Subject: Robot for the bomb disposal teams

Hello,

Our workshop equips and maintains regional police bomb disposal teams. We need a tracked robot with an arm and gripper, driven by radio, so that nobody has to walk up to a suspect package. We expect to build 20 a year.

It must handle 20 kg at full reach, at least 1 m ahead of its tracks, and swing that load round to either side on ground sloping up to 8°. The gripper should take cases and pipes up to 180 mm across. The operator sees only through cameras, often in the dark: the way ahead, the way behind, and what the gripper is touching.

Unloaded, it has to climb three floors of station stairs in one go: 170 mm rise, 290 mm going, 30°, 3 m per floor. On the flat we want at least 2.5 km/h. In driving position it must pass an opening 1,200 mm wide and 2,000 mm high, which is what our vans and double doors give. The van's ramp takes 400 kg.

A call-out means three hours of mixed work on one charge. Our chargers are 24 V, with a two-pole shell 22 plug. The robot works in rain and mud and gets hosed down afterwards. If the radio link drops, or someone presses a stop on the machine, everything must halt and hold, on a slope too. We must be able to tow a dead one out.

Build cost should stay under €45,000 each, including bought parts. The builder is a small special-vehicle firm with machining, sheet metal, welding, wiring and assembly. It buys in castings, mouldings, printed plastics, gears, springs, rubber, heat treatment, coatings and circuit boards as needed.

Please send us a proposal we can build from.

Regards,
Technical workshop, bomb disposal support

**Design reasoning**

**What the load and the stairs ask**

Two cases size the robot: 20 kg at full reach, and 30° stairs. My mass budget is 300 kg, but the pieces add up to nearer 344 kg, so I use 344 in the sums.

One step measures √(170² + 290²) = 336 mm along the slope. The belts bear from x = -386 to 390, or 776 mm, so they always span two step noses. Each track needs 344 × 9.81 × sin 30° × 0.105 / 2 = 89 N m at its sprocket, plus an estimated 30 N m of rubbing where step noses press the belt on its slide rails.

**Four choices that set the layout**

| Question | Chosen | Rejected, and why |
|---|---|---|
| Energy | Two 12 V 85 Ah gel batteries, 53 kg | Lithium is lighter but dearer. The ramp allows the mass, which lies low in the hull. |
| Track motor | Ahead of the sprocket, through two chains | In line with the sprocket, the 280 mm motor would meet the hull floor and the rear battery. |
| Shoulder and elbow | Pairs of linear actuators | A rotary reducer would carry about 1,000 N m at the shoulder, over seven times the rating of the wrist's size 32 unit. |
| Structure | Laser-cut, milled and turned pieces | Castings need patterns or dies, which 20 robots a year would pay for slowly. |

The cost limit decides the first, third and fourth rows.

**Tracks that climb**

A 750 W geared motor gives 25 N m, or 42 N m for five minutes. The chains multiply this by 30/15 × 25/15 = 3.33, giving about 80 N m rated and 140 peak. The stairs ask about 119, so climbing uses the five-minute rating. Three floors are 18 m of slope: about 65 s at 1 km/h.

On the flat, 3,200 rpm / 40 = 80 rpm, and 660 mm of belt per turn gives 3.2 km/h.

The sprocket's 11 teeth enter windows in the rubber belt. HDPE rails 2 mm above the belt carry it between rollers. The idler slides back 62 mm so that the endless belt goes on from the side. A lever on each gearhead frees the track for towing, and the hull sides end in 24 mm tow eyes.

**An arm that holds 20 kg**

The links are 900 and 750 mm. The elbow stops 25° short of straight, so the wrist reaches 1,611 mm from the shoulder and the middle of the grip about 1,960.

| Axis | Needed | Available |
|---|---|---|
| Turret | About 1,000 N m of arm and load × sin 8° = 139 N m | 80 × 72/18 = 320; rated 300 |
| Shoulder | 20 × 9.81 × 1.96 = 385, plus about 640 for some 60 kg of arm: 1,025 N m | 2 × 6,000 N × 0.15 m = 1,800 near level |
| Elbow | 216 for the load, about 220 for forearm and hand: 440 N m | 2 × 6,000 × 0.08 = 960 at the shortest lever |
| Wrist pitch | 20 × 9.81 × 0.352 = 69, plus about 20 for the hand | 137 N m, set by the reducer |
| Wrist roll | 20 kg held 100 mm off axis: 20 N m | 32 N m |

The turret's crossed roller bearing sees an equivalent load of about 2 × 1,000 / 0.2275 = 9 kN from the arm's moment, against a static rating of 173 kN. Its 160 mm bore leaves room for the slip ring on the axis.

The actuators' lower pin is the hard-worked piece. Each 6,000 N acts 69 mm inboard of a cheek's middle: 412 N m on a 20 mm pin, or about 530 MPa, and 660 at the actuators' peak. C45 would yield, so the pins are 42CrMo4, to be ordered quenched and tempered: it then yields at 750 MPa.

The wrist uses strain wave reducers because their built-in bearings carry the hand in little length; on the pitch axis a ball bearing in the fork's other side shares the load. The roll motor swings through the open forearm fork.

**Gripper**

A ball screw moves a crosshead, which swings two pairs of bell cranks. Guide links keep the fingers parallel. The pads open to 205 mm and press with about 600 N each, so 20 kg needs a friction coefficient of only 196 / 1,200 = 0.16. A vee across each rubber pad seats pipes. The motor lies across the back of the hand, clear of the load.

**Materials and processes for 20 robots**

| Pieces | Material | Process and what it asks |
|---|---|---|
| Hull tub, sides, rim | 5052 | Laser, bend, TIG weld; 6061-T6 would risk cracking at the tub's 8 mm bends |
| Deck, track plates, upper arm plates | 6061 | Laser, then bores, threads, the deck's gasket rebate and the arm plates' shallow pockets by machine; flat shapes |
| Cheeks, turret base, chain covers, rear box | 6061 | Milled from plate; pocket corners get cutter radii |
| Wrist housing, gripper case, fingers | 7075 | Milled |
| Track sprockets | 450 HB wear steel | Laser, drilled, bored |
| Rollers, idlers | Acetal | Turned, bearings pressed in |
| Turret gear; pinion | C45; 42CrMo4 | Turned, hobbed, teeth induction-hardened |
| Drive boxes, nose, camera hood, wrist covers | PA12 | Nylon powder printing; bosses and ducts need no mould |
| Mast tube | PVC | Sawn, drilled; lets radio through |
| Jaw pads | NBR | Water-jet cut |

Bought parts include belts, chains, bearings, motors, actuators, reducers, slip rings, cameras, radio computer and traction controller.

**Stopping, power and cables**

The computer's watchdog output passes through the stop button to form one enable line. Every motor output and spring brake hangs on it in hardware, so loss of link or a press of the button sets all brakes. The cameras and radio stay alive.

Mixed work averages an estimated 450 W: 3 h × 450 W = 1,350 Wh of the batteries' nominal 2,040. That rating is usually for 20 hours, so the maker must confirm 1,350 / 24 = 56 Ah in three. Four arm actuators at 8 A, each with 0.25 A for its brake, draw 33 A, inside the boards' shared 35 A limit.

Round-jacketed cables run outside the arm in clamps and loop over the elbow, where they can be inspected. Slip rings serve turret and gripper. Foam gaskets, 3 mm thick, close to 2 mm against hard stops.

**Building and servicing**

The hull is welded and coated first. Complete track units bolt on, then batteries and wiring, the deck with its turret drive, the turret, rear box and nose. Arm, wrist, gripper and camera follow, and the arm cables go in before the drive boxes are closed.

Four M12 screws, reached from outside, release a track unit. Its motor leads let it out by 70 mm; to take it right off, they must be undone in the hull. With the rear box, computer shelf and battery strap off, the rear battery lifts through the hatch and the front one slides back to follow it.

**Check against the brief**

| Target | Verdict |
|---|---|
| 20 kg, 1 m ahead of tracks | Met: about 1.2 m to the middle of the grip |
| Load to either side on 8° | Met by calculation: 16° at the worst turret angle, 99 / 343, which is over the tail. At full reach it would be 9° there, (386 - 329) / 343: 8° would leave 57 - 343 × tan 8° = 9 mm before it tips, and a sudden stop of the arm could use that up. The controller therefore keeps the reach there to 1,200 mm, which leaves 51 mm |
| 180 mm objects | Met: 205 mm |
| Cameras, also in the dark | Met: front and rear cameras with lamps, wrist camera with infrared lamps, a lit camera aimed at the jaws |
| Three floors at 30° | To be tested: about 119 of 140 N m |
| 2.5 km/h | Met: 3.2 |
| 1,200 × 2,000 mm opening | Met: 1,006 over the drive covers, 1,730 at the mast |
| 400 kg | Met on estimate: 300 budgeted, 344 by addition |
| Three hours | To be tested, especially in the cold |
| 24 V, shell 22 plug | Met: socket in the rear wall |
| Rain, mud, hosing | To be tested; exposed electrical parts with no rating against water jets (IPX5), such as the linear actuators, traction motors, infrared lamps and stop button, must first be specified with one |
| Stop and hold | Provided in hardware; to be tested on a slope. For 30° each traction brake must be ordered to hold 89 / 40 = 2.2 N m |
| Towing | Met: freewheel levers and eyes; up 30°, 1,690 N on one eye's 2 × 15 × 8 mm is 7 MPa in shear, and welded 5052 bears about 38 |
| €45,000 | Not costed; served by gel batteries, stock actuators and no moulds. Parts and hours must be priced before release |
| 20 a year | Suited: no piece that we make needs a casting or moulding tool |

These limits remain, some of them open:

- On stairs the arm must stretch uphill. The weight then falls about 360 mm ahead of the sprockets, more than one step, but only by 24 mm and on estimated masses: this must be worked out again from the weighed robot before it climbs. Folded, it falls only about 190 mm ahead and the robot can rear. It therefore comes down backwards. Because a fall could kill someone below, the radio computer has a tilt sensor and is to get a stair mode, which the operator sets for up or down while the robot is still on the level. The tracks then run only with the turret straight ahead and the arm stretched and held level with the deck. At the foot, where the arm would otherwise run into the steps, the computer holds it 20° higher while the hull tilts less than 20°, and it stops the tracks whenever it moves the arm. Outside this mode the tracks stop at 20° of tilt: with the nose uphill they go on once the arm is stretched ahead, with the nose downhill they only back up. The sensor feels the top edge only when the robot has tipped over it, so there the operator must not forget the mode. That hazard stays open until sensors that look down for an edge and stop the tracks are added. The mode and the controller's limits below are software still to be written. This has to be tried with the robot on a safety line.
- Over the tail the arm reaches less. With the turret more than 120° from straight ahead, the controller keeps the middle of the grip within 1,200 mm of the shoulder, measured level, and the tracks under 0.3 km/h. The load alone then brings the centre of mass in by 20 × 760 / 364 = 42 mm, to 57 + 42 = 99 mm ahead of the tipping line. On 8° a stop would have to lift the robot by √(99² + 343²) - 343 × cos 8° - 99 × sin 8° = 3.6 mm to tip it, which takes about 13 J. Arm, load and tracks at these speeds carry an estimated 8 J at most.
- The mast stands in the folded arm's way, so the controller keeps the turret between -165° and +145° unless the arm is raised.
- The final chain cases and their jack bolts hang to about 40 mm above the floor beside the belts, and the hub discs outside the sprockets to 15 mm, although the hull clears 125 mm. Rubble there needs care; we have yet to ask whether the teams' sites call for skid plates, which the model lacks.
- When several arm axes work hard together, the current limit slows them.

design.py (build123d, millimetres) builds the pieces and their assembly, and ends with product, the parts list, where each made piece names the folder of its shop programs. Its other words: bodies: what moves as one, the first standing still; joins: how the copies of a body hold; joints: a tree, each at 0 in the pose drawn; stops: copies that meet at the end of a range; loops: pins that close a linkage; couples: gears, screws, belts and cables; order: each copy with the way it comes from, and how far; show: about six seconds of the product at work; yearly: how many are made in a year; spec: the ratings, loads, sizes and flows of such a product; drives: what moves each axis; tools: tool points with their payload; harnesses: wires and cables with their ends, holds and runs, cut to length. Part 1 of 6:

FILE: design.py
"""Tracked bomb disposal robot with a turret, a folding arm, a gripper and a radio mast."""
from contextlib import contextmanager
from math import acos, asin, atan2, ceil, cos, degrees, dist, pi, radians, sin, tan

from build123d import *


X, Y, Z = Vector(1, 0, 0), Vector(0, 1, 0), Vector(0, 0, 1)
CUT = Mode.SUBTRACT
SIDES, HANDS = (-1, 1), {-1: "right", 1: "left"}


def ahead(start, angle, along, across=0):
    """The point that lies along and across a line from start."""
    c, s = cos(radians(angle)), sin(radians(angle))
    return (start[0] + along * c - across * s, start[1] + along * s + across * c)


def heading(a, b):
    return degrees(atan2(b[1] - a[1], b[0] - a[0]))


def bolt_circle(d, count, first=0, centre=(0, 0)):
    return [ahead(centre, first + k * 360 / count, d / 2) for k in range(count)]


def grid(xs, ys):
    return [(x, y) for x in xs for y in ys]


def chain_layout(pitch, teeth_1, teeth_2, links, turn):
    """A chain round two wheels, the first with a roller at the angle turn: the distance of the axes, the pins, and the second wheel's angle."""
    r1, r2 = (pitch / 2 / sin(pi / n) for n in (teeth_1, teeth_2))
    lean = 0
    for _ in range(8):
        wrap_2 = teeth_2 * (0.5 - lean / 180)
        run = (links - teeth_1 * (0.5 + lean / 180) - wrap_2) / 2
        span = run * pitch / cos(radians(lean))
        lean = degrees(asin((r1 - r2) / span))
    first, pins = (90 - lean - turn) * teeth_1 / 360 % 1, []
    for s in (first + k for k in range(links)):
        if s < run:
            pins.append(ahead((0, 0), -lean, s * pitch, r1))
        elif s < run + wrap_2:
            pins.append(ahead((span, 0), 90 - lean - (s - run) * 360 / teeth_2, r2))
        elif s < 2 * run + wrap_2:
            pins.append(ahead((span, 0), 180 + lean, (s - run - wrap_2) * pitch, r2))
        else:
            pins.append(ahead((0, 0), lean - 90 - (s - 2 * run - wrap_2) * 360 / teeth_1, r1))
    return span, pins, heading((span, 0), pins[ceil(run - first)])


def under_chain(chain, teeth, span, along, gap):
    """The point that lies so far along a chain's lower run, and a gap under its plates."""
    r1, r2 = (chain[0] / 2 / sin(pi / n) for n in teeth)
    return ahead((0, 0), degrees(asin((r1 - r2) / span)), along, -r1 - chain[3] / 2 - gap)


# ---------------------------------------------------------------- Sizes: fasteners and fits
PITCH = {3: 0.5, 4: 0.7, 5: 0.8, 6: 1, 8: 1.25, 10: 1.5, 12: 1.75}
CLEAR = {3: 3.4, 4: 4.5, 5: 5.5, 6: 6.6, 8: 9, 10: 11, 12: 13.5}
CAP_HEAD = {3: (5.5, 2.5), 4: (7, 3), 5: (8.5, 4), 6: (10, 5), 8: (13, 6), 10: (16, 8), 12: (18, 10)}  # ISO 4762: head, key
BUTTON_HEAD = {3: (5.7, 2), 4: (7.6, 2.5), 5: (9.5, 3), 6: (10.5, 4), 8: (14, 5), 10: (17.5, 6)}  # ISO 7380: head, key
PAN_HEAD = {2.9: (5.6, 2.2, 2.3), 4.2: (8, 3.1, 3.3)}  # ISO 7049: head, its height, pilot hole
NUT = {5: (8, 4.7), 6: (10, 5.2), 8: (13, 6.8), 10: (16, 8.4), 12: (18, 10.8)}  # ISO 4032: across flats, height
KEYS = {20: (6, 6, 3.5, 2.8), 25: (8, 7, 4, 3.3), 30: (8, 7, 4, 3.3)}  # DIN 6885 by shaft: width, height, depth in the shaft and in the hub
CIRCLIP_GROOVE = {20: 19, 25: 23.9}  # DIN 471 by shaft
SLIP, RUN, END_PLAY = 0.02, 0.05, 0.2  # off a shaft for a slip and a running fit, and along it
PRESS, BUSH_PRESS = 0.03, 0.08  # interference of a small pin or bush, and of a wrapped bush
BEARING_PRESS, PLASTIC_PRESS = 0.02, 0.09  # of a ball bearing in metal (N7) and in acetal
DOWEL_D, SMALL_DOWEL_D = 6, 4
DOWEL_SEAT, SMALL_DOWEL_SEAT, SMALL_DOWEL_EYE = DOWEL_D - PRESS, SMALL_DOWEL_D - PRESS, SMALL_DOWEL_D + SLIP
DIAMOND_LAND, DIAMOND_ANGLE = 1, 60  # a diamond pin's head, as in DIN 6321 C: it clocks a plate about its dowel and takes up 0.06 either way in their distance
EDGE_BREAK = 0.4  # the mill takes this off the edges of plates that a hand meets
SHIM = 1  # shim rings to DIN 988 are picked at fitting, to set the end play
GASKET_T, GASKET_GAP = 3, 2  # closed-cell foam, squeezed by a third against hard stops
TRUNK_D, WRIST_CABLE_D, MOTOR_CABLE_D, SENSOR_CABLE_D = 10, 9, 7, 4.5  # outdoors every cable has a round PUR jacket, on which its glands seal
SLIP_RING_LEAD_D, PITCH_CABLE_D, CAMERA_CABLE_D, COAX_D, HOSE_D = 11.5, 5, 4, 2.5, 6
# Every machine screw goes in with thread lock; where it passes into a sealed room, with sealant on thread and head.

# ---------------------------------------------------------------- Sizes: track units (x, z in the side view; w outward from a belt's middle)
TRACK_Y, BELT_W, BELT_T, TREAD_H, BELT_PITCH, BELT_LINKS = 365, 200, 12, 14, 60, 44
HORN_W, HORN_H, BELT_WINDOW = (12, 26), 18, (32, 16)  # guide horns and the sprocket's windows
DRIVE_TEETH, SPROCKET_T, SPROCKET_BORE = 11, 12, 44
DRIVE_R = round(DRIVE_TEETH * BELT_PITCH / 2 / pi - BELT_T / 2, 1)
DRIVE = (-386, TREAD_H + BELT_T + DRIVE_R)  # the sprocket stands on the ground run, beside the rear battery
IDLER, IDLER_R = (591, 138), 94
ROLLER_R = 50
ROLLER_Z = TREAD_H + BELT_T + ROLLER_R
HUMP = (-95, 309)
ROLLERS = [HUMP, *((x, ROLLER_Z) for x in (-195, 0, 195, 390))]
BELT_WHEELS = [(*DRIVE, DRIVE_R), (*ROLLERS[-1], ROLLER_R), (*IDLER, IDLER_R), (*HUMP, ROLLER_R)]
GROOVE_W, DISH_W, WHEEL_W, FRAME_W, FRAME_T = 30, 42, 58, 65, 10  # half widths: wheel groove, dish floor, wheel, between the plates
FRAME_OUT = FRAME_W + FRAME_T
SLIDE_W, SLIDE_T, SLIDE_LIFT, SLIDE_WEAR, SLIDE_SCREWS = 20, 14, 2, 2.5, (-330, -155, 20, 195, 370)  # a rail under each plate carries the belt between the rollers
SLIDE_REAR, SLIDE_KNEE, SLIDE_RISE = -380, (392, TREAD_H + BELT_T + SLIDE_LIFT + SLIDE_T), 5  # from its knee it rises with the belt
BEARING_6204, BEARING_6206, BEARING_3200 = (20, 47, 14), (30, 62, 16), (10, 30, 14)
CREEP_PROOF_6204 = "creep-proof ball bearing AC-6204-2RS"  # two O-rings in its outer ring still grip when an acetal wheel is hot
AXLE_D, SHAFT_D = BEARING_6204[0], BEARING_6206[0]
AXLE_SPIGOT = (15, 6)  # the roller axles' ends keep a frame's two plates in line
HOUSING_SPIGOT, HOUSING_D, HOUSING_L, HOUSING_SEAT, HOUSING_HOLES = 74, 104, 20, BEARING_6206[1] - BEARING_PRESS, bolt_circle(90, 4, 45)
HUB_W, HUB_L, HUB_KEY, DISC_HUB_L, DISC_KEY, FINAL_KEYS = 86, 36, 32, 25, 20, (0, 180)  # where the hubs begin; hub and key of chain wheels and hub disc
HUB_END, DISC_END = HUB_W + HUB_L, HUB_W + DISC_HUB_L
HUB_KEY_W, DISC_KEY_W = (HUB_W + 1 + length / 2 for length in (HUB_KEY, DISC_KEY))
DRUM_BOLTS = bolt_circle(64, 4, 45)
CHAIN_10B, CHAIN_08B = (15.875, 10.16, 9.65, 14.7), (12.7, 8.51, 7.75, 11.8)  # ISO 606: pitch, roller, inner width, plate height
FINAL_TEETH, FIRST_TEETH, FINAL_RISE, DRIVE_TURN = (25, 15), (30, 15), 12, 180  # chain stages
FINAL_SPAN, FINAL_PINS, FINAL_TURN = chain_layout(CHAIN_10B[0], *FINAL_TEETH, 60, DRIVE_TURN - FINAL_RISE)
LAY, LAY_TURN = ahead(DRIVE, FINAL_RISE, FINAL_SPAN), FINAL_TURN + FINAL_RISE
FIRST_SPAN, FIRST_PINS, MOTOR_TURN = chain_layout(CHAIN_08B[0], *FIRST_TEETH, 48, LAY_TURN)
MOTOR, MOTOR_D, MOTOR_L, GEARHEAD_D, GEARHEAD_L, MOTOR_PILOT = ahead(LAY, 0, FIRST_SPAN), 86, 280, 100, 110, 50
MOTOR_SCREWS = bolt_circle(66, 4, 45)
FREEWHEEL_RISE = 15  # of the gearhead's freewheel lever, which a hand reaches through the outer plate's window
CHAIN_CASE_R, CHAIN_CASE_WALL, CHAIN_CASE_EAR, CHAIN_PORT_U = (76, 56), 3, 8, 130
CHAIN_CASE_ENDS, CHAIN_CASE_SCREWS = [(0, 0, CHAIN_CASE_R[0]), (FINAL_SPAN, 0, CHAIN_CASE_R[1])], [(70, -82), (FINAL_SPAN + 66, 0), (70, 82)]
CHAIN_CASE_LEAN = degrees(asin((CHAIN_CASE_R[0] - CHAIN_CASE_R[1]) / FINAL_SPAN))
FRAME_OUTLINE = [(-474, SLIDE_KNEE[1], 80), SLIDE_KNEE, (*ahead(SLIDE_KNEE, SLIDE_RISE, 113), 12), (505, 170, 12), (335, 160, 15), (292, 258, 20), (-104, 346, 50), (-474, 178, 83)]
MOUNTS = [(-185, 270), (40, 280), (262, 228), (170, 165)]
COVER_OUTLINE = [(-178, 205, 12), (-158, 126, 12), (-35, 96, 12), (140, 144, 12), (146, 205, 12), (124, 246, 12), (-71, 283, 12), (-162, 263, 12)]
COVER_SCREWS, COVER_H, COVER_EDGE, COVER_SUNK = [(-150, 250), (-146, 139), (128, 160), (115, 235)], 63, 3, 12
SHOE_W, SHOE_H, SHOE_L, SHOE_CROWN, SHOE_SOCKET, SHOE_WALL, SHOE_BOLT_Z = 36, 17, 58, 50, 8, 12, 43  # a shoe on a jack bolt lifts each chain's lower run
COVER_RISE = heading(*COVER_OUTLINE[2:4])
COVER_POCKET = [(-146, 205, 24), (-110, 146, 25), *((*ahead(COVER_OUTLINE[2], COVER_RISE, u, SHOE_WALL + 30), 30) for u in (2, 105)), (*MOTOR, 47), (-70, 246, 30), (-112, 243, 24)]
FIRST_SHOE = Pos(*LAY) * Pos(*under_chain(CHAIN_08B, FIRST_TEETH, FIRST_SPAN, 92.5, SHOE_CROWN)) * Rot(0, 0, COVER_RISE) * Pos(0, SHOE_CROWN - SHOE_H)  # in the side view
FINAL_SHOE = Pos(*under_chain(CHAIN_10B, FINAL_TEETH, FINAL_SPAN, 240, SHOE_CROWN)) * Rot(0, 0, CHAIN_CASE_LEAN) * Pos(0, SHOE_CROWN - SHOE_H)  # in the chain case
TENSION_RISE, TENSION_T, TENSION_TAIL, TENSION_R, TENSION_EDGE = 6, 28, -275, 47, 3
TENSION_BACK, TENSION_AHEAD = 62, 20  # the idler's travel; run right back, it lets the belt's horns pass over the rims of all wheels at once
TENSION_GUIDES, GUIDE_SLEEVE_D, GUIDE_PLAY, FORK_PLAY = [(-175, 0), (-108, 0)], 20, 0.4, 0.6  # play of a sleeve in the slot, and on each face of an arm
TENSION_IN, GUIDE_L = FRAME_OUT + FORK_PLAY, TENSION_T + 2 * FORK_PLAY
SPRING_D, SPRING_WIRE, SPRING_L, SPRING_FREE, SPRING_COILS, SPRING_BORE = 23, 4.5, 57, 66.5, 8, 65
PLUNGER_L, RECOIL = 20, 6
ADJUSTER_U, ADJUSTER_BOLT, ADJUSTER_SCREWS = -362, 120, [(0, -21), (0, 21)]

# ---------------------------------------------------------------- Sizes: hull
DECK_REAR, HULL_REAR, HULL_FRONT, HULL_Y, HULL_BOTTOM, HULL_CHIN = -505, -485, 400, 218, 125, 75
TUB_T, HULL_SIDE_T, RIM_T, RIM_W, MOTOR_SEAL_T, DECK_T, DECK_Z = 5, 8, 10, 30, 6, 10, 360
HULL_IN, FLOOR_Z, RIM_Z = HULL_Y - HULL_SIDE_T, HULL_BOTTOM + TUB_T, DECK_Z - DECK_T - RIM_T
TOW_EYE_D, TOW_EYE_OUT, TOW_EYE_R, TOW_EYE_Z = 24, 32, 27, (285, 255)  # each hull side ends in an eye at the rear and the front, to tow, lash and lift by
DECK_SCREWS = grid((-490, -330, -190, 190, 290, 385), (-203, 203)) + grid((-490, 385), (-70, 70))
HATCH = (-474, -285, -184, 184)  # the rear battery lifts out here, and the front one slides back to follow it
SERVICE_Z, SERVICE_HOLE, SERVICE_LAND, SERVICE_T = 275, (280, 86), 19, 5  # the way to the power board and the contactor
DECK_REBATE, SERVICE_REBATE = 8, 5  # for the gaskets; inside them the plates lie metal on metal
SERVICE_SCREWS, FRONT_GROMMET = grid((-149, -75, 0, 75, 149), (-52, 52)), (0, 31)
CHARGE_SOCKET, CHARGE_BODY, CHARGE_SCREWS = (187, 190), 35, grid((-15.9, 15.9), (-15.9, 15.9))  # MIL-DTL-5015 shell 22 in the rear wall
RAIL_X, RAIL_Y, RAIL_W, RAIL_H = (-460, 300), 177, 20, 10
TRAY_T, TRAY_SCREWS = 4, grid((-105, 30, 150, 290), (-RAIL_Y, RAIL_Y))
TRAY_Z = FLOOR_Z + RAIL_H + TRAY_T
BATTERY, BATTERY_X, BATTERY_POLE, POLE_Z, BATTERY_PLAY = (175, 330, 190), -297, (42, 135), 168, 2
STRAP_W, STRAP_L, STRAP_T, STRAP_END_T, STRAP_PAD_T, STRAP_GAP = 50, 364, 12, 6, 6, 4
STRAP_POST_D, STRAP_POST_WALL, STRAP_POST_L = 16, 3.5, BATTERY[2] + STRAP_GAP - RAIL_H
CONTROLLER, CONTROLLER_SIZE, CONTROLLER_SCREWS = (-35, 15), (140, 140, 30), grid((-62, 62), (-62, 62))
FUSE, CONTACTOR, FOOT_SCREWS = (-415, 100), (225, 120), [(-42, 0), (42, 0)]  # the main fuse stands under the rear box
ISOLATOR, ISOLATOR_SCREWS, ISOLATOR_RING, ISOLATOR_GROOVE = (325, 157), [(0, -28), (0, 28)], (38, 2.5), (37.5, 44, 2)  # on the open deck, left of the nose
TERMINAL_FUSE_H, BOOT_WALL, BOOT_NECK = 12, 2, 34
BREAKER, FEED_FUSE, FEED_FUSE_SCREWS = (286, -34), (286, 70), [(0, -31), (0, 31)]  # behind the service cover
GAS_PORT_Z, GAS_ELBOW, GAS_OUTLETS = 150, 12, [(-184, 280), (-190, 245)]  # a hose takes each battery's gas out through the rear wall
AXIS_BOARD, AXIS_BOARD_HOLES, POWER_BOARD, POWER_BOARD_HOLES, BOARD_T = (130, 95), grid((-60, 0, 60), (-42.5, 42.5)), (120, 85), grid((-55, 0, 55), (-37.5, 37.5)), 1.6
AXIS_SOCKETS = {"J1": (-42, 31), "J2": (-2, 31), "J3": (38, 31), "J4": (30, -36), "J5": (-30, -36), "J6": (-58, -27)}
POWER_SOCKETS = {"J1": (32, 25), "J2": (-34, 24), "J3": (-34, 2), "J4": (-36, -28), "J5": (10, -28), "J6": (51, -20), "J7": (-12, -28)}
TURRET_BOARD_AT, POWER_BOARD_AT, BOARD_LIFT = (-40, -118), (222, -118), 8
SHELF_SCREWS, COMPUTER, COMPUTER_SIZE, COMPUTER_SCREWS = grid((-482, -274), (-110, 110)), (-365, 0), (120, 80, 34), grid((-67, 67), (-28, 28))
REAR_BOX, REAR_BOX_H, REAR_BOX_T, REAR_BOX_WALL, REAR_BOX_POSTS = (DECK_REAR, -254, -192, 192), 62, 5, 6, grid((-487, -272), (-172, 172))
REAR_BOX_Z, REAR_BOX_LIP = DECK_Z + REAR_BOX_H, (5, 16)
STOP_BUTTON = (-325, 150)  # on the roof, where nothing that the robot backs into reaches it
VENT = (-140, 385)  # y and z on the rear face
HANDLE_X, HANDLE_Y, HANDLE_H, HANDLE_D, HANDLE_BEND = -452, (-90, 150), 165, 20, 40
GNSS, GNSS_SCREWS, CAMERA_POST, POST_H, POST_SCREWS = (-385, -152), [(-30, 0), (30, 0)], (-420, -30), 88, grid((-32, 32), (-30, 30))
MAST, MAST_LEAN, MAST_D, MAST_WALL, MAST_L, MAST_START = (-318, 60), 15, 70, 4.8, 1150, 180
MAST_FOOT_D, MAST_FOOT_WALL, MAST_FOOT_L, MAST_FLANGE_T, MAST_SCREWS = 60, 5, 300, 8, grid((-40, 40), (-40, 40))
NOSE_X, NOSE_Y, NOSE_Z, NOSE_WALL = (256, 465), 112, (275, 382), 4
NOSE_SCREWS, NOSE_LID_SCREWS, BEZEL_SCREWS = grid((306, 350), (-60, 60)), grid((280, 430), (-78, 78)), grid((-72, 72), (-24, 24))
DRIVING_CAMERA, DRIVING_CAMERA_SCREWS, FRONT_CAMERA_Z = (50, 44, 46), [(-32, 0), (32, 0)], 316

# ---------------------------------------------------------------- Sizes: turret
RING_D, RING_T, RING_BORE, TURRET_HUB_D, RING_SCREWS = 500, 20, 240, 210, bolt_circle(410, 16, 11.25)
SLEW_BORE, SLEW_D, SLEW_H, SLEW_RACE, SLEW_INNER, SLEW_OUTER = 160, 295, 35, 227.5, bolt_circle(184, 12), bolt_circle(270, 12)
REGISTER, REGISTER_PLAY, RING_LEAD_IN = 4, 0.15, 1  # the bearing is let into the ring and the hub into the base, so that seal, hub and slip ring run true
SLEW_Z, RING_CORD, RING_GROOVE = DECK_Z + REGISTER - SLEW_H, 3, (308, 318, 2.4)  # the ring seal is squeezed by 20%
LEAD_BORE, LEAD_SEAL_SEAT = 18, (28, 5.2)
SLEW_MODULE, SLEW_TEETH, PINION_TEETH, GEAR_W, GEAR_BOSS, PINION_W = 3, 72, 18, 24, 5, 26
GEAR_SPIGOT, GEAR_LEAD_IN = 5, 1  # centres the turret gear in the bearing's bore
GEAR_ROOT_R = 1  # so that the teeth bear the quench
PINION_BORE, PINION_HUB, PINION_KEY = 25, 15, 36  # 107 MPa on the key at the peak torque
PINION = (SLEW_MODULE * (SLEW_TEETH + PINION_TEETH) / 2, 0)
BRIDGE_Z, BRIDGE_T, BRIDGE_POSTS, WORM_BOX_SCREWS = 276, 10, [(135, -98), (135, 98), (224, -72), (224, 72)], grid((-38, 38), (-38, 38))
BRIDGE_POST_L, PINION_Z = DECK_Z - DECK_T - BRIDGE_Z - BRIDGE_T, SLEW_Z - GEAR_BOSS - PINION_W
SLIP_RING_FEET, SLIP_RING_DRIVE, BUFFER_H = bolt_circle(68, 3, 60), [(0, -20), (0, 20)], 15
BASE_Z, BASE_T, BASE_EDGE = 400, 40, 2
BASE_TOP = BASE_Z + BASE_T
BASE_OUTLINE = [(-170, -62, 3), (-80, -130, 3), (168, -130, 3), (200, -98, 3), (200, 98, 3), (168, 130, 3), (-80, 130, 3), (-170, 62, 3)]
CHEEK_T, CHEEK_SCREWS, CHEEK_DOWELS = 15, (-50, 15, 80, 145), (-18, 112)
CHEEK_OUTLINE = [(-72, BASE_TOP), (165, BASE_TOP), (172, 568, 25), (55, 625, 30), (-40, 745, 6), (-100, 745, 6), (-100, 560, 30)]
CHEEK_POCKETS = [[(-25, 474, 10), (108, 474, 10), (108, 574, 10), (45, 604, 10), (-25, 590, 10)], [(-86, 680, 10), (-6, 680, 10), (-47, 731, 10), (-86, 731, 10)]]
CHEEK_CLAMP = (-58, 570)

# ---------------------------------------------------------------- Sizes: arm (u along a link, v across it, upward or to the rear)
SHOULDER, UPPER_L, UPPER_RISE, FORE_L, FORE_RISE, HAND_RISE = (-35, 640), 900, 73, 750, -57, -81
ELBOW = ahead(SHOULDER, UPPER_RISE, UPPER_L)
WRIST = ahead(ELBOW, FORE_RISE, FORE_L)
UPPER_Y, UPPER_T, BUSH_FLANGE, SHOULDER_PIN, ELBOW_PIN, ACTUATOR_PIN = 94, 12, 2, 35, 30, 20
UPPER_OUT, SHOULDER_BUSH, ELBOW_BUSH = UPPER_Y + UPPER_T, SHOULDER_PIN + 4, ELBOW_PIN + 4
PIN_BUSH, KEEPER_T, KEEPER_FLAT, KEEPER_SCREWS = ACTUATOR_PIN + 3, 5, 6, [(17, -13), (17, 13)]  # a keeper plate locks each long actuator pin, as in DIN 15058
CHEEK_Y = UPPER_OUT + SHIM + BUSH_FLANGE + END_PLAY
CHEEK_OUT, ELBOW_SHIM_Y = CHEEK_Y + CHEEK_T, UPPER_Y - BUSH_FLANGE - END_PLAY - SHIM
SHOULDER_HUB_D, SHOULDER_HUB_SCREWS, ELBOW_HUB_D, ELBOW_HUB_SCREWS = 80, bolt_circle(60, 4, 45), 70, bolt_circle(55, 4, 45)
WEB_U, WEB_V, WEB_T, WEB_SCREWS = (130, 700), 58, 12, (150, 275, 415, 555, 680)
UPPER_CLAMPS, CLAMP_SCREWS, CLAMP_H, CLAMP_LIFT = [(325, 0), (775, 22)], [(0, -14), (0, 14)], 36, 24
SHOULDER_FOOT, SHOULDER_EYE_UV, ELBOW_EYE_UV, ELBOW_FOOT_UV = (140, 535), (640, 0), (730, -45), (600, -112)  # the actuators' pins
SHOULDER_EYE, ELBOW_EYE = (ahead(SHOULDER, UPPER_RISE, *uv) for uv in (SHOULDER_EYE_UV, ELBOW_EYE_UV))
ELBOW_FOOT = ahead(ELBOW, FORE_RISE, *ELBOW_FOOT_UV)
ACTUATOR_Y, ACTUATOR_W, GEARBOX_TOP, TUBE_TOP, ROD_D = 48, 78, 75, 430, 30
SHOULDER_RAM, ELBOW_RAM = (480, 340), (447, 290)  # shut length and stroke; the elbow's end switches act 1 degree outside its range
ELBOW_ACTUATOR_W, ELBOW_TUBE_TOP, CLEVIS_HALF = 64, 380, 26
TUBE_BEAD = [(40, 0), (40, 6), (44, 6), (44, 12), (ROD_D + 0.2, 12)]  # holds the tube in its gearbox and its cap
GEARBOX_BEAD, WIPER_BEAD = [(d, GEARBOX_TOP - z) for d, z in reversed(TUBE_BEAD)], [(d, TUBE_TOP + z) for d, z in TUBE_BEAD]
SENSOR_SCREWS, SENSOR_H, MAGNET_CARRIER = [(0, -27), (0, 27)], 16, (18, 10)
FORE_W, FORE_H, FORE_WALL, FORE_EDGE, FORE_TUBE, ELBOW_PLATE_T, FORK_T = 100, 80, 8, 2, (70, 435), 10, 12
ELBOW_PLATE_SCREWS, FORK_SCREWS, LUG_SCREWS, FORK_CLAMP = grid((90, 125, 160), (-22, 22)), grid((298, 322, 346), (-22, 22)), grid((474, 514, 554, 594), (-59,)), (600, -5)
FORK_OUT, LUG_T, FORK_DOWELS = FORE_W / 2 + FORK_T, 12, [(310, 0), (424, -24)]  # a dowel and a diamond pin on each side line the fork's two bores up
ELBOW_ACTUATOR_Y = FORK_OUT + LUG_T / 2  # the roll motor swings between the two actuators, and their tubes pass between the upper arm's plates
BOX_WALL, BOX_H, BOX_W, LID_T, GLAND_Z = 5, 76, 166, 3, 58
TURRET_BOX_X, TURRET_BOX_L, TURRET_BOX_FEET = -100, 128, grid((-30, 40), (-32, 32))
ARM_BOX_U, ARM_BOX_L, ARM_BOX_FEET, ARM_BOARDS, ARM_BOX_DROP = 285, 270, grid((-90, 60), (-28, 28)), (-75, 75), -15

# ---------------------------------------------------------------- Sizes: wrist and gripper (h along the hand, y along the pitch axis, n to its front)
# Strain wave units: flange, its thickness, bolt circle, holes, body, depth, output height, output, bore, shaft, input end, input depth, pilot
WAVE_32 = (147, 11, 132, 5.5, 115, 32.5, 25, 97, 36, 44, 54, 39.5, 56)
WAVE_20 = (95, 8, 84, 3.5, 74, 25.5, 19, 62, 21, 26, 34, 31.5, 36)
WAVE_PILOT_H, WAVE_LEAD_IN = 3, 0.5
PITCH_FLANGE, PITCH_OUTPUT, PITCH_INPUT = bolt_circle(WAVE_32[2], 12), bolt_circle(72, 12), bolt_circle(45, 6)
ROLL_FLANGE, ROLL_OUTPUT, ROLL_INPUT = bolt_circle(WAVE_20[2], 12), bolt_circle(46, 8), bolt_circle(27.5, 6)
PITCH_BOLTS, PITCH_BOLT_SUNK = [p for p in PITCH_OUTPUT if abs(p[1]) > 30], 54  # six M6 hold 320 N m by friction
PITCH_SEAT = FORK_OUT + WAVE_32[1]
PULLEY_Y, PULLEY_W, PULLEY_TEETH, PULLEY_D, PITCH_MOTOR_U = PITCH_SEAT + WAVE_32[11], 14, 36, 56.2, FORE_L - 360  # HTD 5M, belt 900
CUP_L, CUP_SCREWS = 46, bolt_circle(61, 4, 45)
MOTOR_42_BOSS, MOTOR_42_SCREWS, MOTOR_36_BOSS, MOTOR_36_SCREWS = 25, bolt_circle(35, 4, 45), 22, bolt_circle(28, 4, 45)
PITCH_COVER_D, PITCH_COVER_W, PITCH_COVER_H, PITCH_COVER_SEAM = 160, 78, 76, 660
REDUCER_COVER_SCREWS = bolt_circle(164, 3, 0, (FORE_L, 0))
PITCH_COVER_SCREWS = [(450, 0), (640, 0), *REDUCER_COVER_SCREWS]
WRIST_W, ROLL_MOTOR_H, ROLL_SEAT, STUB_PILOT, STUB_SCREWS = 96, 10, 66, 26, bolt_circle(44, 4, 45)
GUARD, GUARD_D, GUARD_GAP, GUARD_H, GUARD_SCREWS = (720, -48), 164, 46, 80, [(672, -60), (694, -54)]
STUB_SEAT, FLANGE_H = BEARING_6204[1] - BEARING_PRESS, ROLL_SEAT + WAVE_20[6]
NECK_D, NECK_L, PANCAKE_D, PANCAKE_Z, COLLAR_D, TORQUE_PIN = 55, 21, 98, (1, 13), 67, (-40, 40)  # the wrist's slip ring on its neck
COLLAR_Z = (PANCAKE_Z[1] + NECK_L) / 2
CASE_H, CASE_DECK, CASE_TOP, CASE_W = FLANGE_H + NECK_L + 8, 22, 38, 44  # the gripper's gear case: where it begins, its two heights, its width between the cheeks
GRIP_TEETH, GRIP_MOTOR_N, CASE_SCREWS, PALM_SCREWS, PALM_T = 48, 48, grid((-12, 12), (-37, 37)), [(CASE_H + 30, -24), (CASE_H + 30, 24)], 6
GRIP_MODULE, GRIP_GEAR_W, SCREW_GEAR_L, THRUST_SEAT, THRUST_FLOOR, COUPLING_Z = 1, 8, 13, BEARING_3200[1] - BEARING_PRESS, 29, (-19, 3)
CASE_DOWELS, PALM_SHOULDER = [(-37, 0), (28, -33)], (6, 10)  # ISO 7379
GEAR_POCKET, RETAINER_T, RETAINER_SCREWS = THRUST_FLOOR - BEARING_3200[2], 3, bolt_circle(39, 4, 45)
CRANK, GUIDE, LINK_L, LINK_T, LINK_N, LINK_PIN, LINK_BUSH = (CASE_H + 68, 52), (CASE_H + 60, 82), 115, 6, 15.5, 8, 12
FORK_ZONE = [[-24, -46, 0], [8, -20, LINK_T]]  # the part of a bell crank that is hardened
LINK_SEAT, LINK_EYE = LINK_PIN - PRESS, LINK_PIN + 2 * RUN
JAW_SHUT, JAW_DRAWN, JAW_OPEN = -12, -7, 43  # the links' angle to the hand
CRANK_ARM, CROSS_PIN_Y = -90 - (JAW_SHUT + JAW_OPEN) / 2, 20
KNUCKLE = ahead(CRANK, JAW_DRAWN, LINK_L)
FINGER_L, FINGER_T, PAD_T, PAD_W, PAD_FROM = 84, 30, 6, 25, 8
VEE_H, VEE_HALF, VEE_DEPTH = 56, 22, 8  # a vee across each jaw holds a round load on four lines
PAD_FACE = -ahead(CRANK, JAW_SHUT, LINK_L)[1]  # from the knuckle
PROBE_SCREWS, PROBE_GAP, PROBE_T = [(78, 0), (100, 0)], 10, 4
CAMERA, HOOD, HOOD_WING, LAMP_Y, LAMP_D, WINDOW_T = (925, 800), (105, 112, 92), 124, 88, 44, 2
HOOD_SCREWS, HOOP_X, HOOP_H, HOOP_T, HOOP_FEET = grid((-49, 49), (-39, 39)), -42, 54, 4, 72
CAMERA_ARM_T, CAMERA_ARM_W, CAMERA_ARM_SCREWS, WRIST_CLAMP = 6, 70, grid((-23, 12), (-14, 14)), (-160, -FORK_OUT - CLAMP_LIFT)
ZOOM_CAMERA, ZOOM_CAMERA_SCREWS = (62, 50, 56), [(-50, 0), (-20, 0)]
JAW_CAMERA, JAW_CAMERA_D, JAW_CAMERA_L = (-76, 68, -58), 20, 30  # under the hood's left wing; it looks back at the jaws


def crosshead_at(jaw):
    """Where the crosshead's pins stand along the hand at that angle of the links."""
    return CRANK[0] + (CRANK[1] - CROSS_PIN_Y) * tan(radians(jaw + CRANK_ARM + 90))


BALL_NUT, PALM_NOSE = (-18, 6, 18), CASE_H + 110  # the nut's tail, shoulder and nose from the crosshead's pins; the palm stands beyond screw and motor, and a round of 200 clears it
BALL_SCREW_L = round(crosshead_at(JAW_OPEN) + BALL_NUT[2] - CASE_H, 1)  # a washer on its end stops the nut when the jaws are open


# ---------------------------------------------------------------- Materials
AL, AL_SHEET, AL_HARD, STEEL, PIN_STEEL, STAINLESS = "aluminium 6061-T6", "aluminium 5052-H32", "aluminium 7075-T6", "steel C45", "alloy steel 42CrMo4", "stainless steel 304"
BLACK, BLACK_ANODISED, BRIGHT, RED, GREY, NYLON, ZINC = "black paint", "black anodised", "aluminium", "#c4201e paint", "#55575a paint", "black plastic", "zinc steel"
PIECES = {}


def title(function):
    return function.__name__.removeprefix("make_").replace("_", " ").capitalize()


def made(material, finish, **more):
    """Lists a piece that the shop makes."""
    def enter(function):
        PIECES[title(function)] = {"folder": function.__name__.removeprefix("make_"), "material": material, "finish": finish, **more}
        return function
    return enter


def bought(name, material, finish, grams, threads=()):
    """Lists a piece that is bought."""
    def enter(function):
        PIECES[title(function)] = {"bought": name, "material": material, "finish": finish, "grams": grams, "threads": list(threads)}
        return function
    return enter


def female(size, points, z0, z1):
    return [{"male": False, "d": size, "pitch": PITCH[size], "from": [x, y, z0], "to": [x, y, z1]} for x, y in points]


# ---------------------------------------------------------------- Sketches
def outline(*corners):
    """A face through corners (x, y) or (x, y, radius)."""
    points, turns, edges = [Vector(c[:2]) for c in corners], [], []
    for k, (p, corner) in enumerate(zip(points, corners)):
        radius = corner[2] if len(corner) > 2 else 0
        a, b = (points[k - 1] - p).normalized(), (points[(k + 1) % len(points)] - p).normalized()
        half = radians(a.get_angle(b)) / 2
        turns.append([p + a * radius / tan(half), p + (a + b).normalized() * (radius / sin(half) - radius), p + b * radius / tan(half)] if radius else [p])
    for turn, following in zip(turns, turns[1:] + turns[:1]):
        if len(turn) > 1:
            edges.append(Edge.make_three_point_arc(*turn))
        edges.append(Edge.make_line(turn[-1], following[0]))
    face = Face(Wire(edges))
    return face if face.normal_at().Z > 0 else -face


def oblong(x0, x1, y0, y1, radius=0):
    return outline((x0, y0, radius), (x1, y0, radius), (x1, y1, radius), (x0, y1, radius))


def centred(length, width, radius=0):
    return oblong(-length / 2, length / 2, -width / 2, width / 2, radius)


def disc(d, centre=(0, 0)):
    return Pos(*centre) * Face(Wire.make_circle(d / 2))


def band_edges(circles, grow=0):
    """The arcs and straights of a band drawn counterclockwise round circles (x, y, radius)."""
    pairs, edges = list(zip(circles, [*circles[1:], circles[0]])), []
    normals = [heading(a, b) - degrees(acos((a[2] - b[2]) / dist(a[:2], b[:2]))) for a, b in pairs]
    for k, (a, b) in enumerate(pairs):
        sweep = (normals[k] - normals[k - 1]) % 360
        edges.append(Edge.make_three_point_arc(*(ahead(a, normals[k - 1] + sweep * part, a[2] + grow) for part in (0, 0.5, 1))))
        edges.append(Edge.make_line(ahead(a, normals[k], a[2] + grow), ahead(b, normals[k], b[2] + grow)))
    return edges


def wrap(*circles, grow=0):
    return Face(Wire(band_edges(circles, grow)))


def slot(a, b, width):
    return wrap((*a, width / 2), (*b, width / 2))


def hexagon(flats):
    return outline(*bolt_circle(flats / cos(pi / 6), 6))


def flatted(d, thickness):
    """A round with one flat, which looks along +x."""
    return (disc(d) - oblong(thickness - d / 2, d, -d, d)).face()


def folded(points, thickness, radius):
    """The section of a bent sheet: one face runs through points, the metal lies to their left."""
    ways = [heading(a, b) for a, b in zip(points, points[1:])]
    near, far = [], []
    for p, before, after in zip(points, ways[:1] + ways, ways + ways[-1:]):
        bend = (after - before + 180) % 360 - 180
        near.append((*p, (radius + thickness * (bend > 0)) * bool(bend)))
        far.append((*ahead(p, before + bend / 2, 0, thickness / cos(radians(bend / 2))), (radius + thickness * (bend < 0)) * bool(bend)))
    return outline(*near, *reversed(far))


def spur(module, teeth):
    """An involute gear of 20 degrees with a tooth on +x and a backlash of a twentieth of the module."""
    pitch = module * teeth / 2
    base, root, tip = pitch * cos(radians(20)), pitch - 1.25 * module, pitch + module
    involute = lambda r: tan(acos(base / max(r, base))) - acos(base / max(r, base))
    half = lambda r: degrees((pi / 2 - 0.05) / teeth + involute(pitch) - involute(r))
    start, edges = max(base, root), []
    for turn in (k * 360 / teeth for k in range(teeth)):
        for side in SIDES:
            on_flank = lambda r: ahead((0, 0), turn + side * half(r), r)
            edges.append(Edge.make_three_point_arc(*map(on_flank, (start, (start + tip) / 2, tip))))
            if start > root:
                edges.append(Edge.make_line(on_flank(root), on_flank(start)))
        edges.append(Edge.make_three_point_arc(*(ahead((0, 0), turn + k * half(tip), tip) for k in (-1, 0, 1))))
        edges.append(Edge.make_three_point_arc(*(ahead((0, 0), turn + a, root) for a in (half(root), 180 / teeth, 360 / teeth - half(root)))))
    return Face(Wire(edges))


# ---------------------------------------------------------------- Places
def aim(point, way, x_way=None):
    """A place at point whose z looks along way."""
    way = Vector(way)
    return Plane(point, x_dir=x_way or (Y if abs(way.X) > 0.9 else X), z_dir=way).location


def spots(points, z, way=Z):
    return [aim((x, y, z), way) for x, y in points]


def side_spots(points, y, side):
    """Places at (x, z) points on a face that looks along +y or -y."""
    return [aim((x, y, z), Y * side) for x, z in points]


def upright(*ys):
    """Stands a plate that is drawn in the side view between two values of y."""
    return aim((0, max(ys), 0), -Y)


def slope(angle):
    return Vector(cos(radians(angle)), 0, sin(radians(angle)))


def link(point, rise, y=0):
    """A frame at a point of the side view whose x rises by that angle."""
    return Pos(point[0], y, point[1]) * Rot(0, -rise, 0)


def shifted(points, by, angle=0):
    return [ahead(by, angle, *p) for p in points]


# ---------------------------------------------------------------- Features of the part that is being built
def pad(sketch, z0, z1, mode=Mode.ADD, on=Location()):
    faces = sketch if isinstance(sketch, list) else sketch.faces()
    extrude([on * Pos(0, 0, z0) * face for face in faces], amount=z1 - z0, dir=Plane(on).z_dir, mode=mode)


def side_pad(sketch, y0, y1, mode=Mode.ADD):
    """Extrudes a sketch of the side view from y0 to y1."""
    pad(sketch, -y1, -y0, mode, upright(0))


def turned(*corners, mode=Mode.ADD, on=Location()):
    """Revolves a profile of (diameter, z) or (diameter, z, chamfer) about z."""
    points, profile = [Vector(c[0] / 2, c[1]) for c in corners], []
    for k, (p, corner) in enumerate(zip(points, corners)):
        neighbours = (points[k - 1], points[(k + 1) % len(points)])
        profile += [p + (q - p).normalized() * corner[2] for q in neighbours] if len(corner) > 2 else [p]
    revolve(on * Plane.XZ.location * Face(Wire.make_polygon(profile)), Axis.Z.located(on), mode=mode)


def sleeve(bore, d, z0, z1, edge=0.5):
    turned((bore, z0, edge), (d, z0, edge), (d, z1, edge), (bore, z1, edge))


def rod(d, z0, z1, edge=0.5, on=Location()):
    turned((0, z0), (d, z0, edge), (d, z1, edge), (0, z1), on=on)


def holes(d, places, depth):
    with Locations(*places):
        Cylinder(d / 2, depth, align=(Align.CENTER, Align.CENTER, Align.MAX), mode=CUT)


def tapped(size, places, depth):
    """Blind threads, drilled three pitches deeper."""
    holes(size, places, depth)
    holes(size - PITCH[size], places, depth + 3 * PITCH[size])


def counterbored(size, places, depth, sunk):
    holes(CLEAR[size], places, depth)
    holes(ceil(CAP_HEAD[size][0] + 0.5), places, sunk)


def countersunk(size, places, depth, under=0):
    """For ISO 10642 heads, which lie so far under the face."""
    mouth = 2.24 * size + 2 * under
    for place in places:
        turned((0, 0), (mouth, 0), (CLEAR[size], (CLEAR[size] - mouth) / 2), (CLEAR[size], -depth), (0, -depth), mode=CUT, on=place)


def keyway(bore, z0, z1, turn=0):
    pad(oblong(0, bore / 2 + KEYS[bore][3], -KEYS[bore][0] / 2, KEYS[bore][0] / 2), z0, z1, CUT, Rot(0, 0, turn))


def key_place(d, z, turn=0):
    return Rot(0, 0, turn) * aim((d / 2 - KEYS[d][2], 0, z), X, Z)


def key_sketch(d, length):
    half = (length - KEYS[d][0]) / 2
    return slot((-half, 0), (half, 0), KEYS[d][0])


def keyseat(d, z, length, turn=0):
    pad(key_sketch(d, length), 0, d, CUT, key_place(d, z, turn))


def rims(part, *ends):
    """The outer edges of a plate's lowest (0) or highest (-1) face."""
    return [edge for end in ends for edge in part.faces().sort_by(Axis.Z)[end].outer_wire().edges()]


# ================================================================ Standard parts
def make_cap_screw(size, length):
    head, key = CAP_HEAD[size]
    with BuildPart() as screw:
        turned((0, -length), (size, -length, 0.1 * size), (size, 0), (head, 0), (head, size, 0.1 * size), (0, size))
        pad(hexagon(key), 0.45 * size, size, CUT)
    return screw.part


def make_button_screw(size, length):
    head, key = BUTTON_HEAD[size]
    with BuildPart() as screw:
        turned((0, -length), (size, -length, 0.1 * size), (size, 0), (head, 0), (head, 0.1 * size), (0.8 * head, 0.36 * size), (0.48 * head, 0.55 * size), (0, 0.55 * size))
        pad(hexagon(key), 0.1 * size, size, CUT)
    return screw.part


def make_countersunk_screw(size, length):
    with BuildPart() as screw:
        turned((0, -length), (size, -length, 0.1 * size), (size, -0.62 * size), (2.24 * size, 0), (0, 0))
        pad(hexagon(BUTTON_HEAD[size][1]), -0.4 * size, 0, CUT)
    return screw.part


def make_set_screw(size, length):
    with BuildPart() as screw:
        turned((0, -length), (size, -length, 0.12 * size), (size, 0), (0, 0))
        pad(hexagon(size / 2), -0.65 * size, 0, CUT)
    return screw.part


def make_tapping_screw(size, length):
    head, height, _ = PAN_HEAD[size]
    with BuildPart() as screw:
        turned((0, -length), (size, -length, 0.3 * size), (size, 0), (head, 0), (head, height, 0.4 * height), (0, height))
        pad(hexagon(0.4 * head), 0.4 * height, height, CUT)
    return screw.part


def make_hexagon_bolt(size, length):
    with BuildPart() as bolt:
        turned((0, -length), (size, -length, 0.6), (size, 0), (0, 0))
        pad(hexagon(NUT[size][0]), 0, 0.625 * size)
    return bolt.part


def make_nut(size):
    with BuildPart() as nut:
        pad(hexagon(NUT[size][0]) - disc(size), 0, NUT[size][1])
    return nut.part


def make_washer(bore, d, thickness):
    with BuildPart() as washer:
        pad(disc(d) - disc(bore), 0, thickness)
    return washer.part


def make_dowel(d, length):
    with BuildPart() as dowel:
        rod(d, 0, length)
    return dowel.part


def make_hardened_dowel(d, length):
    return make_dowel(d, length)


def make_diamond_pin(d, shank, head):
    """The shank is pressed in; the head bears on two lands, which look along y."""
    tip = d / 2 + DIAMOND_LAND / 2 / tan(radians(DIAMOND_ANGLE / 2))
    waist = tip * tan(radians(DIAMOND_ANGLE / 2))
    with BuildPart() as pin:
        turned((0, 0), (d, 0, 0.5), (d, shank), (d - SLIP, shank), (d - SLIP, shank + head, 0.5), (0, shank + head))
        pad(disc(2 * d) - outline((waist, 0), (0, tip), (-waist, 0), (0, -tip)), shank, shank + head, CUT)
    return pin.part


def make_key(shaft, length):
    with BuildPart() as key:
        pad(key_sketch(shaft, length), 0, KEYS[shaft][1])
    return key.part


def make_circlip(shaft):
    groove = CIRCLIP_GROOVE[shaft]
    with BuildPart() as clip:
        pad(disc(groove + 4.4, (-0.4, 0)), 0, 1.2)
        pad(Pos(groove / 2, 0) * oblong(-1.5, 4, -5, 5, 1.5), 0, 1.2)
        pad([disc(groove), *(disc(2, (groove / 2 + 1.8, side * 2.9)) for side in SIDES), oblong(0, groove, -0.8, 0.8)], 0, 1.2, CUT)
    return clip.part


def make_inner_ring(bore, d, width):
    with BuildPart() as ring:
        sleeve(bore, bore + (d - bore) / 3, 0, width)
    return ring.part


def make_outer_ring(bore, d, width):
    """With its balls and both seals."""
    inside, seal = bore + (d - bore) / 3 + 0.1, d - (d - bore) / 4
    with BuildPart() as ring:
        turned((inside, 0.5), (seal, 0.5), (seal, 0), (d, 0, 0.6), (d, width, 0.6), (seal, width), (seal, width - 0.5), (inside, width - 0.5))
    return ring.part


def make_gland(cable):
    """M16 x 1.5, its seal closed on the cable."""
    with BuildPart() as gland:
        turned((10.5, -10), (16, -10), (16, 0), (15, 0), (15, 5.5), (20, 5.5), (20, 22, 3), (cable, 22), (cable, 12), (10.5, 12))
        pad(hexagon(19) - disc(12), 0, 3.5)
    return gland.part


@bought("lock nut M16 x 1.5", "PA6", NYLON, 1.5, [{"male": False, "d": 16, "pitch": 1.5, "from": [0, 0, 0], "to": [0, 0, 5]}])
def make_gland_nut():
    with BuildPart() as nut:
        pad(hexagon(20) - disc(16), 0, 5)
    return nut.part


def make_grommet(cable):
    """For a 16 mm hole in a 5 mm wall, its lip stretched on the cable."""
    with BuildPart() as grommet:
        turned((cable, 2), (20, 2, 1), (20, 0), (16, 0), (16, -5), (19, -5), (19, -7, 1), (11, -7), (cable, -2))
    return grommet.part


def make_cable_clamp(cable):
    """A hinged block that two screws close on a cable along x."""
    with BuildPart() as clamp:
        pad(centred(24, 42, 4), 0, CLAMP_H)
        chamfer(rims(clamp, -1), 2)
        holes(CLEAR[5], spots(CLAMP_SCREWS, CLAMP_H), CLAMP_H)
        holes(cable, [aim((12, 0, CLAMP_LIFT), X)], 24)
        pad(oblong(-12, 12, 0, 21), CLAMP_LIFT - 0.25, CLAMP_LIFT + 0.25, CUT)
    return clamp.part


TIE_MOUNT_H = 6


@bought("self-adhesive cable tie mount 19 x 19", "PA6", NYLON, 1.2)
def make_tie_mount():
    with BuildPart() as mount:
        pad(centred(19, 19, 2), 0, 2)
        pad(centred(10, 6, 1), 2, TIE_MOUNT_H)
        pad(centred(5.5, 8), 2, 4.5, CUT)
    return mount.part


# Plugs: across, high, deep
PLUGS = {"MR60": (19, 8, 8), "Micro-Fit 2x5": (15.9, 6.9, 6), "Micro-Fit 2x4": (12.9, 6.9, 6), "Micro-Fit 2x3": (9.9, 6.9, 6), "Micro-Fit 2x2": (6.9, 6.9, 6), "JST PH 6": (13.8, 4.5, 4.5), "JST PH 4": (9.8, 4.5, 4.5), "JST PH 2": (5.8, 4.5, 4.5)}


def sockets(table):
    for plug, place in table.values():
        if plug == "SMA":
            rod(6.3, -6, 0, on=place)
        else:
            across, high, deep = PLUGS[plug]
            pad(centred(across + 0.4, high + 0.4), -deep - 0.2, 0, CUT, place)

def studs(places):
    """M6 terminals, each with its nut standing over a cable lug."""
    for place in places:
        turned((0, -5), (16, -5), (16, 0), (6, 0), (6, 10, 0.5), (0, 10), on=place)
        pad(hexagon(NUT[6][0]), 2.5, 2.5 + NUT[6][1], on=place)


def gearmotor(d, gearbox, length, boss, screws, size):
    """A planetary gearmotor with brake and encoder, its front face on z = 0."""
    with BuildPart() as motor:
        turned((0, -length), (d - 1, -length, 1.5), (d - 1, -gearbox), (d, -gearbox), (d, 0, 0.5), (boss, 0), (boss, 2.5), (8.1, 2.5), (8.1, -10), (0, -10))
        holes(size, spots(screws, 0), 8)
    return motor.part


def gearmotor_shaft(length):
    with BuildPart() as shaft:
        rod(8, -9.9, length)
        pad(oblong(3, 5, -4, 4), 5, length, CUT)
    return shaft.part


# ================================================================ Track units
def belt_stations(offset):
    """A place on the belt's cord line at each pitch, x along the belt and y into it; offset 0 is behind the sprocket."""
    edges = band_edges(BELT_WHEELS, BELT_T / 2)
    length = sum(edge.length for edge in edges)
    first = radians((DRIVE_TURN - heading(DRIVE, tuple(edges[0] @ 0))) % 360) * (DRIVE_R + BELT_T / 2)
    for k in range(BELT_LINKS):
        along = (first + (k + offset) * length / BELT_LINKS) % length
        for edge in edges:
            if along <= edge.length:
                break
            along -= edge.length
        yield Pos(edge @ (along / edge.length)) * Rot(0, 0, heading((0, 0), tuple(edge % (along / edge.length))))


@bought("rubber track belt 200 x 60 x 44, endless cords", "rubber NR", "black rubber", 11700)
def make_track_belt():
    half, crest, horn = BELT_W / 2, -BELT_T / 2 - TREAD_H, BELT_T / 2 + HORN_H
    rows = list(belt_stations(0.5))
    lug = outline((-15, -3), (-10, crest, 3), (10, crest, 3), (15, -3))
    with BuildPart() as belt:
        pad(wrap(*BELT_WHEELS, grow=BELT_T) - wrap(*BELT_WHEELS), -half, half)
        for first, lanes in enumerate(([(-half, -62), (-48, -10), (10, half)], [(-half, -10), (10, 48), (62, half)])):  # staggered tread
            for lane in lanes:
                pad([row * lug for row in rows[first::2]], *lane)
        for lane in (HORN_W, (-HORN_W[1], -HORN_W[0])):
            pad([row * outline((-12, 3), (12, 3), (4, horn), (-4, horn)) for row in rows], *lane)
        pad([row * centred(BELT_WINDOW[0], 2 * BELT_T) for row in belt_stations(0)], -BELT_WINDOW[1] / 2, BELT_WINDOW[1] / 2, CUT)
    return belt.part


def frame_plate():
    """What the inner and the outer plate of a track frame share."""
    pad(outline(*FRAME_OUTLINE), 0, FRAME_T)
    holes(AXLE_SPIGOT[0], spots(ROLLERS, FRAME_T), FRAME_T)
    holes(HOUSING_SPIGOT, spots([DRIVE, LAY], FRAME_T), FRAME_T)
    holes(6, spots(shifted(HOUSING_HOLES, DRIVE) + shifted(HOUSING_HOLES, LAY), FRAME_T), FRAME_T)
    holes(10, spots(shifted(TENSION_GUIDES, IDLER, TENSION_RISE), FRAME_T), FRAME_T)
    holes(8, spots(shifted(shifted(ADJUSTER_SCREWS, (ADJUSTER_U, 0)), IDLER, TENSION_RISE), FRAME_T), FRAME_T)
    pad([slot((x + 50, ROLLER_Z), (x + 145, ROLLER_Z), 28) for x, _ in ROLLERS[1:3]], 0, FRAME_T, CUT)  # these slots shed dirt
    tapped(5, side_spots(grid(SLIDE_SCREWS, [FRAME_T / 2]), SLIDE_KNEE[1], -1), 12)


@made(AL, BLACK_ANODISED)
def make_outer_track_plate():
    with BuildPart() as plate:
        frame_plate()
        holes(MOTOR_PILOT, spots([MOTOR], FRAME_T), FRAME_T)
        holes(CLEAR[8], spots(shifted(MOTOR_SCREWS, MOTOR, FREEWHEEL_RISE), FRAME_T), FRAME_T)
        holes(5, spots(COVER_SCREWS, FRAME_T), FRAME_T)
        pad([outline((156, 140, 8), (205, 140, 8), (205, 255, 8), (142, 266, 8), (156, 215, 8)), oblong(228, 286, 152, 205, 8), oblong(-305, -198, 115, 215, 12)], 0, FRAME_T, CUT)
        holes(22, spots(MOUNTS[:-1], FRAME_T), FRAME_T)  # the way to the screws that hold the unit to the hull
    return plate.part


@made(AL, BLACK_ANODISED)
def make_inner_track_plate():
    with BuildPart() as plate:
        frame_plate()
        holes(MOTOR_D + 4, spots([MOTOR], FRAME_T), FRAME_T)
        holes(CLEAR[12], spots(MOUNTS, FRAME_T), FRAME_T)
        pad(oblong(208, 298, 142, 190, 12), 0, FRAME_T, CUT)  # saves weight
        holes(5, spots(shifted(CHAIN_CASE_SCREWS, DRIVE, FINAL_RISE), FRAME_T), FRAME_T)
    return plate.part


@made("HDPE", NYLON)
def make_slide_rail():
    """A step's nose presses the belt against it. Its screws lie deep, so that it can wear."""
    top, on_ramp = SLIDE_KNEE[1], lambda along, down: ahead(SLIDE_KNEE, SLIDE_RISE, along, -down)
    with BuildPart() as rail:
        pad(outline((SLIDE_REAR, top), (SLIDE_REAR, top - 4), (SLIDE_REAR + 22, top - SLIDE_T, 30), (SLIDE_KNEE[0], top - SLIDE_T, 200),
                    (*on_ramp(100, SLIDE_T), 30), on_ramp(122, 4), on_ramp(122, 0), SLIDE_KNEE), -SLIDE_W / 2, SLIDE_W / 2)
        countersunk(5, [aim((x, top - SLIDE_T, 0), -Y, Z) for x in SLIDE_SCREWS], SLIDE_T, SLIDE_WEAR)
    return rail.part


def tapped_ends(size, half, depth):
    tapped(size, [aim((0, 0, side * half), Z * side) for side in SIDES], depth)


@made(AL, BLACK_ANODISED)
def make_track_mount():
    half = (TRACK_Y - FRAME_OUT - HULL_Y) / 2
    with BuildPart() as mount:
        rod(38, -half, half, 1)
        tapped_ends(12, half, 25)
    return mount.part


def wheel_seat(face):
    """The bore of a bearing whose outer face lies at face."""
    seat, floor = BEARING_6204[1] - PLASTIC_PRESS, face - BEARING_6204[2] - END_PLAY
    return [(seat, face, 0.5), (seat, floor), (41, floor)]


@made("acetal (POM)", NYLON)
def make_road_roller():
    half = [(56, GROOVE_W), (2 * ROLLER_R, GROOVE_W), (2 * ROLLER_R, WHEEL_W, 2), *wheel_seat(WHEEL_W)]
    with BuildPart() as roller:
        turned(*half, *((d, -z, *edge) for d, z, *edge in reversed(half)))
    return roller.part


@made("acetal (POM)", NYLON)
def make_idler():
    half = [(140, GROOVE_W), (2 * IDLER_R, GROOVE_W), (2 * IDLER_R, WHEEL_W, 2), (168, WHEEL_W, 1), (168, DISH_W), *wheel_seat(DISH_W)]
    with BuildPart() as idler:
        turned(*half, *((d, -z, *edge) for d, z, *edge in reversed(half)))
    return idler.part


def shouldered(d, collar, shoulder, end):
    """A shaft with a thick middle and an M10 thread in each end."""
    turned((0, -end), (d - SLIP, -end, 1), (d - SLIP, -shoulder), (collar, -shoulder), (collar, shoulder), (d - SLIP, shoulder), (d - SLIP, end, 1), (0, end))
    tapped_ends(10, end, 22)


@made(STEEL, ZINC)
def make_roller_axle():
    d, spigot, shoulder, end = AXLE_D - SLIP, AXLE_SPIGOT[0] - SLIP, WHEEL_W - BEARING_6204[2], FRAME_W + AXLE_SPIGOT[1]
    half = [(25, shoulder), (d, shoulder), (d, FRAME_W, 0.3), (spigot, FRAME_W), (spigot, end, 0.8), (0, end)]
    with BuildPart() as axle:
        turned(*half, *((d, -z, *edge) for d, z, *edge in reversed(half)))
        tapped_ends(10, end, 22)
    return axle.part


@made(STEEL, ZINC)
def make_idler_axle():
    with BuildPart() as axle:
        shouldered(AXLE_D, 25, DISH_W - BEARING_6204[2], TENSION_IN + TENSION_T - 0.5)
    return axle.part


@made(AL, BLACK_ANODISED)
def make_idler_spacer():
    with BuildPart() as spacer:
        sleeve(AXLE_D + 0.5, 28, DISH_W, TENSION_IN)
    return spacer.part


@made(AL, BLACK_ANODISED)
def make_bearing_housing():
    width, spigot = BEARING_6206[2] + END_PLAY, HOUSING_SPIGOT - RUN
    with BuildPart() as housing:
        turned((HOUSING_SEAT, 0, 0.5), (spigot, 0, 1), (spigot, FRAME_T), (HOUSING_D, FRAME_T), (HOUSING_D, HOUSING_L, 0.5), (40, HOUSING_L), (40, width + 1), (55, width + 1), (55, width), (HOUSING_SEAT, width))
        holes(CLEAR[6], spots(HOUSING_HOLES, HOUSING_L), HOUSING_L - FRAME_T)
    return housing.part


@made(STEEL, ZINC)
def make_sprocket_shaft():
    inner, outer = 0.5 - HUB_END, DISC_END - 0.5
    with BuildPart() as shaft:
        rod(SHAFT_D - SLIP, inner, outer, 1)
        tapped(10, [aim((0, 0, inner), -Z), aim((0, 0, outer), Z)], 22)
        keyseat(SHAFT_D, 0, 70)
        keyseat(SHAFT_D, DISC_KEY_W, DISC_KEY)
        for turn in FINAL_KEYS:  # 105 MPa at the peak torque, if the second key bears half
            keyseat(SHAFT_D, -HUB_KEY_W, HUB_KEY, turn)
    return shaft.part


@made(STEEL, ZINC)
def make_layshaft():
    with BuildPart() as shaft:
        shouldered(SHAFT_D, 36, FRAME_W, HUB_END - 0.5)
        for side in SIDES:
            keyseat(SHAFT_D, side * HUB_KEY_W, HUB_KEY)
    return shaft.part


@made("wear steel 450 HB", BLACK)
def make_track_sprocket():
    tooth = outline((DRIVE_R - 4, -13), (DRIVE_R + 15, -5, 3), (DRIVE_R + 15, 5, 3), (DRIVE_R - 4, 13))
    with BuildPart() as sprocket:
        pad(disc(2 * DRIVE_R), 0, SPROCKET_T)
        pad([Rot(0, 0, k * 360 / DRIVE_TEETH) * tooth for k in range(DRIVE_TEETH)], 0, SPROCKET_T)
        holes(SPROCKET_BORE, spots([(0, 0)], SPROCKET_T), SPROCKET_T)
        holes(CLEAR[8], spots(DRUM_BOLTS, SPROCKET_T), SPROCKET_T)
        holes(34, spots(bolt_circle(130, 8), SPROCKET_T), SPROCKET_T)
    return sprocket.part
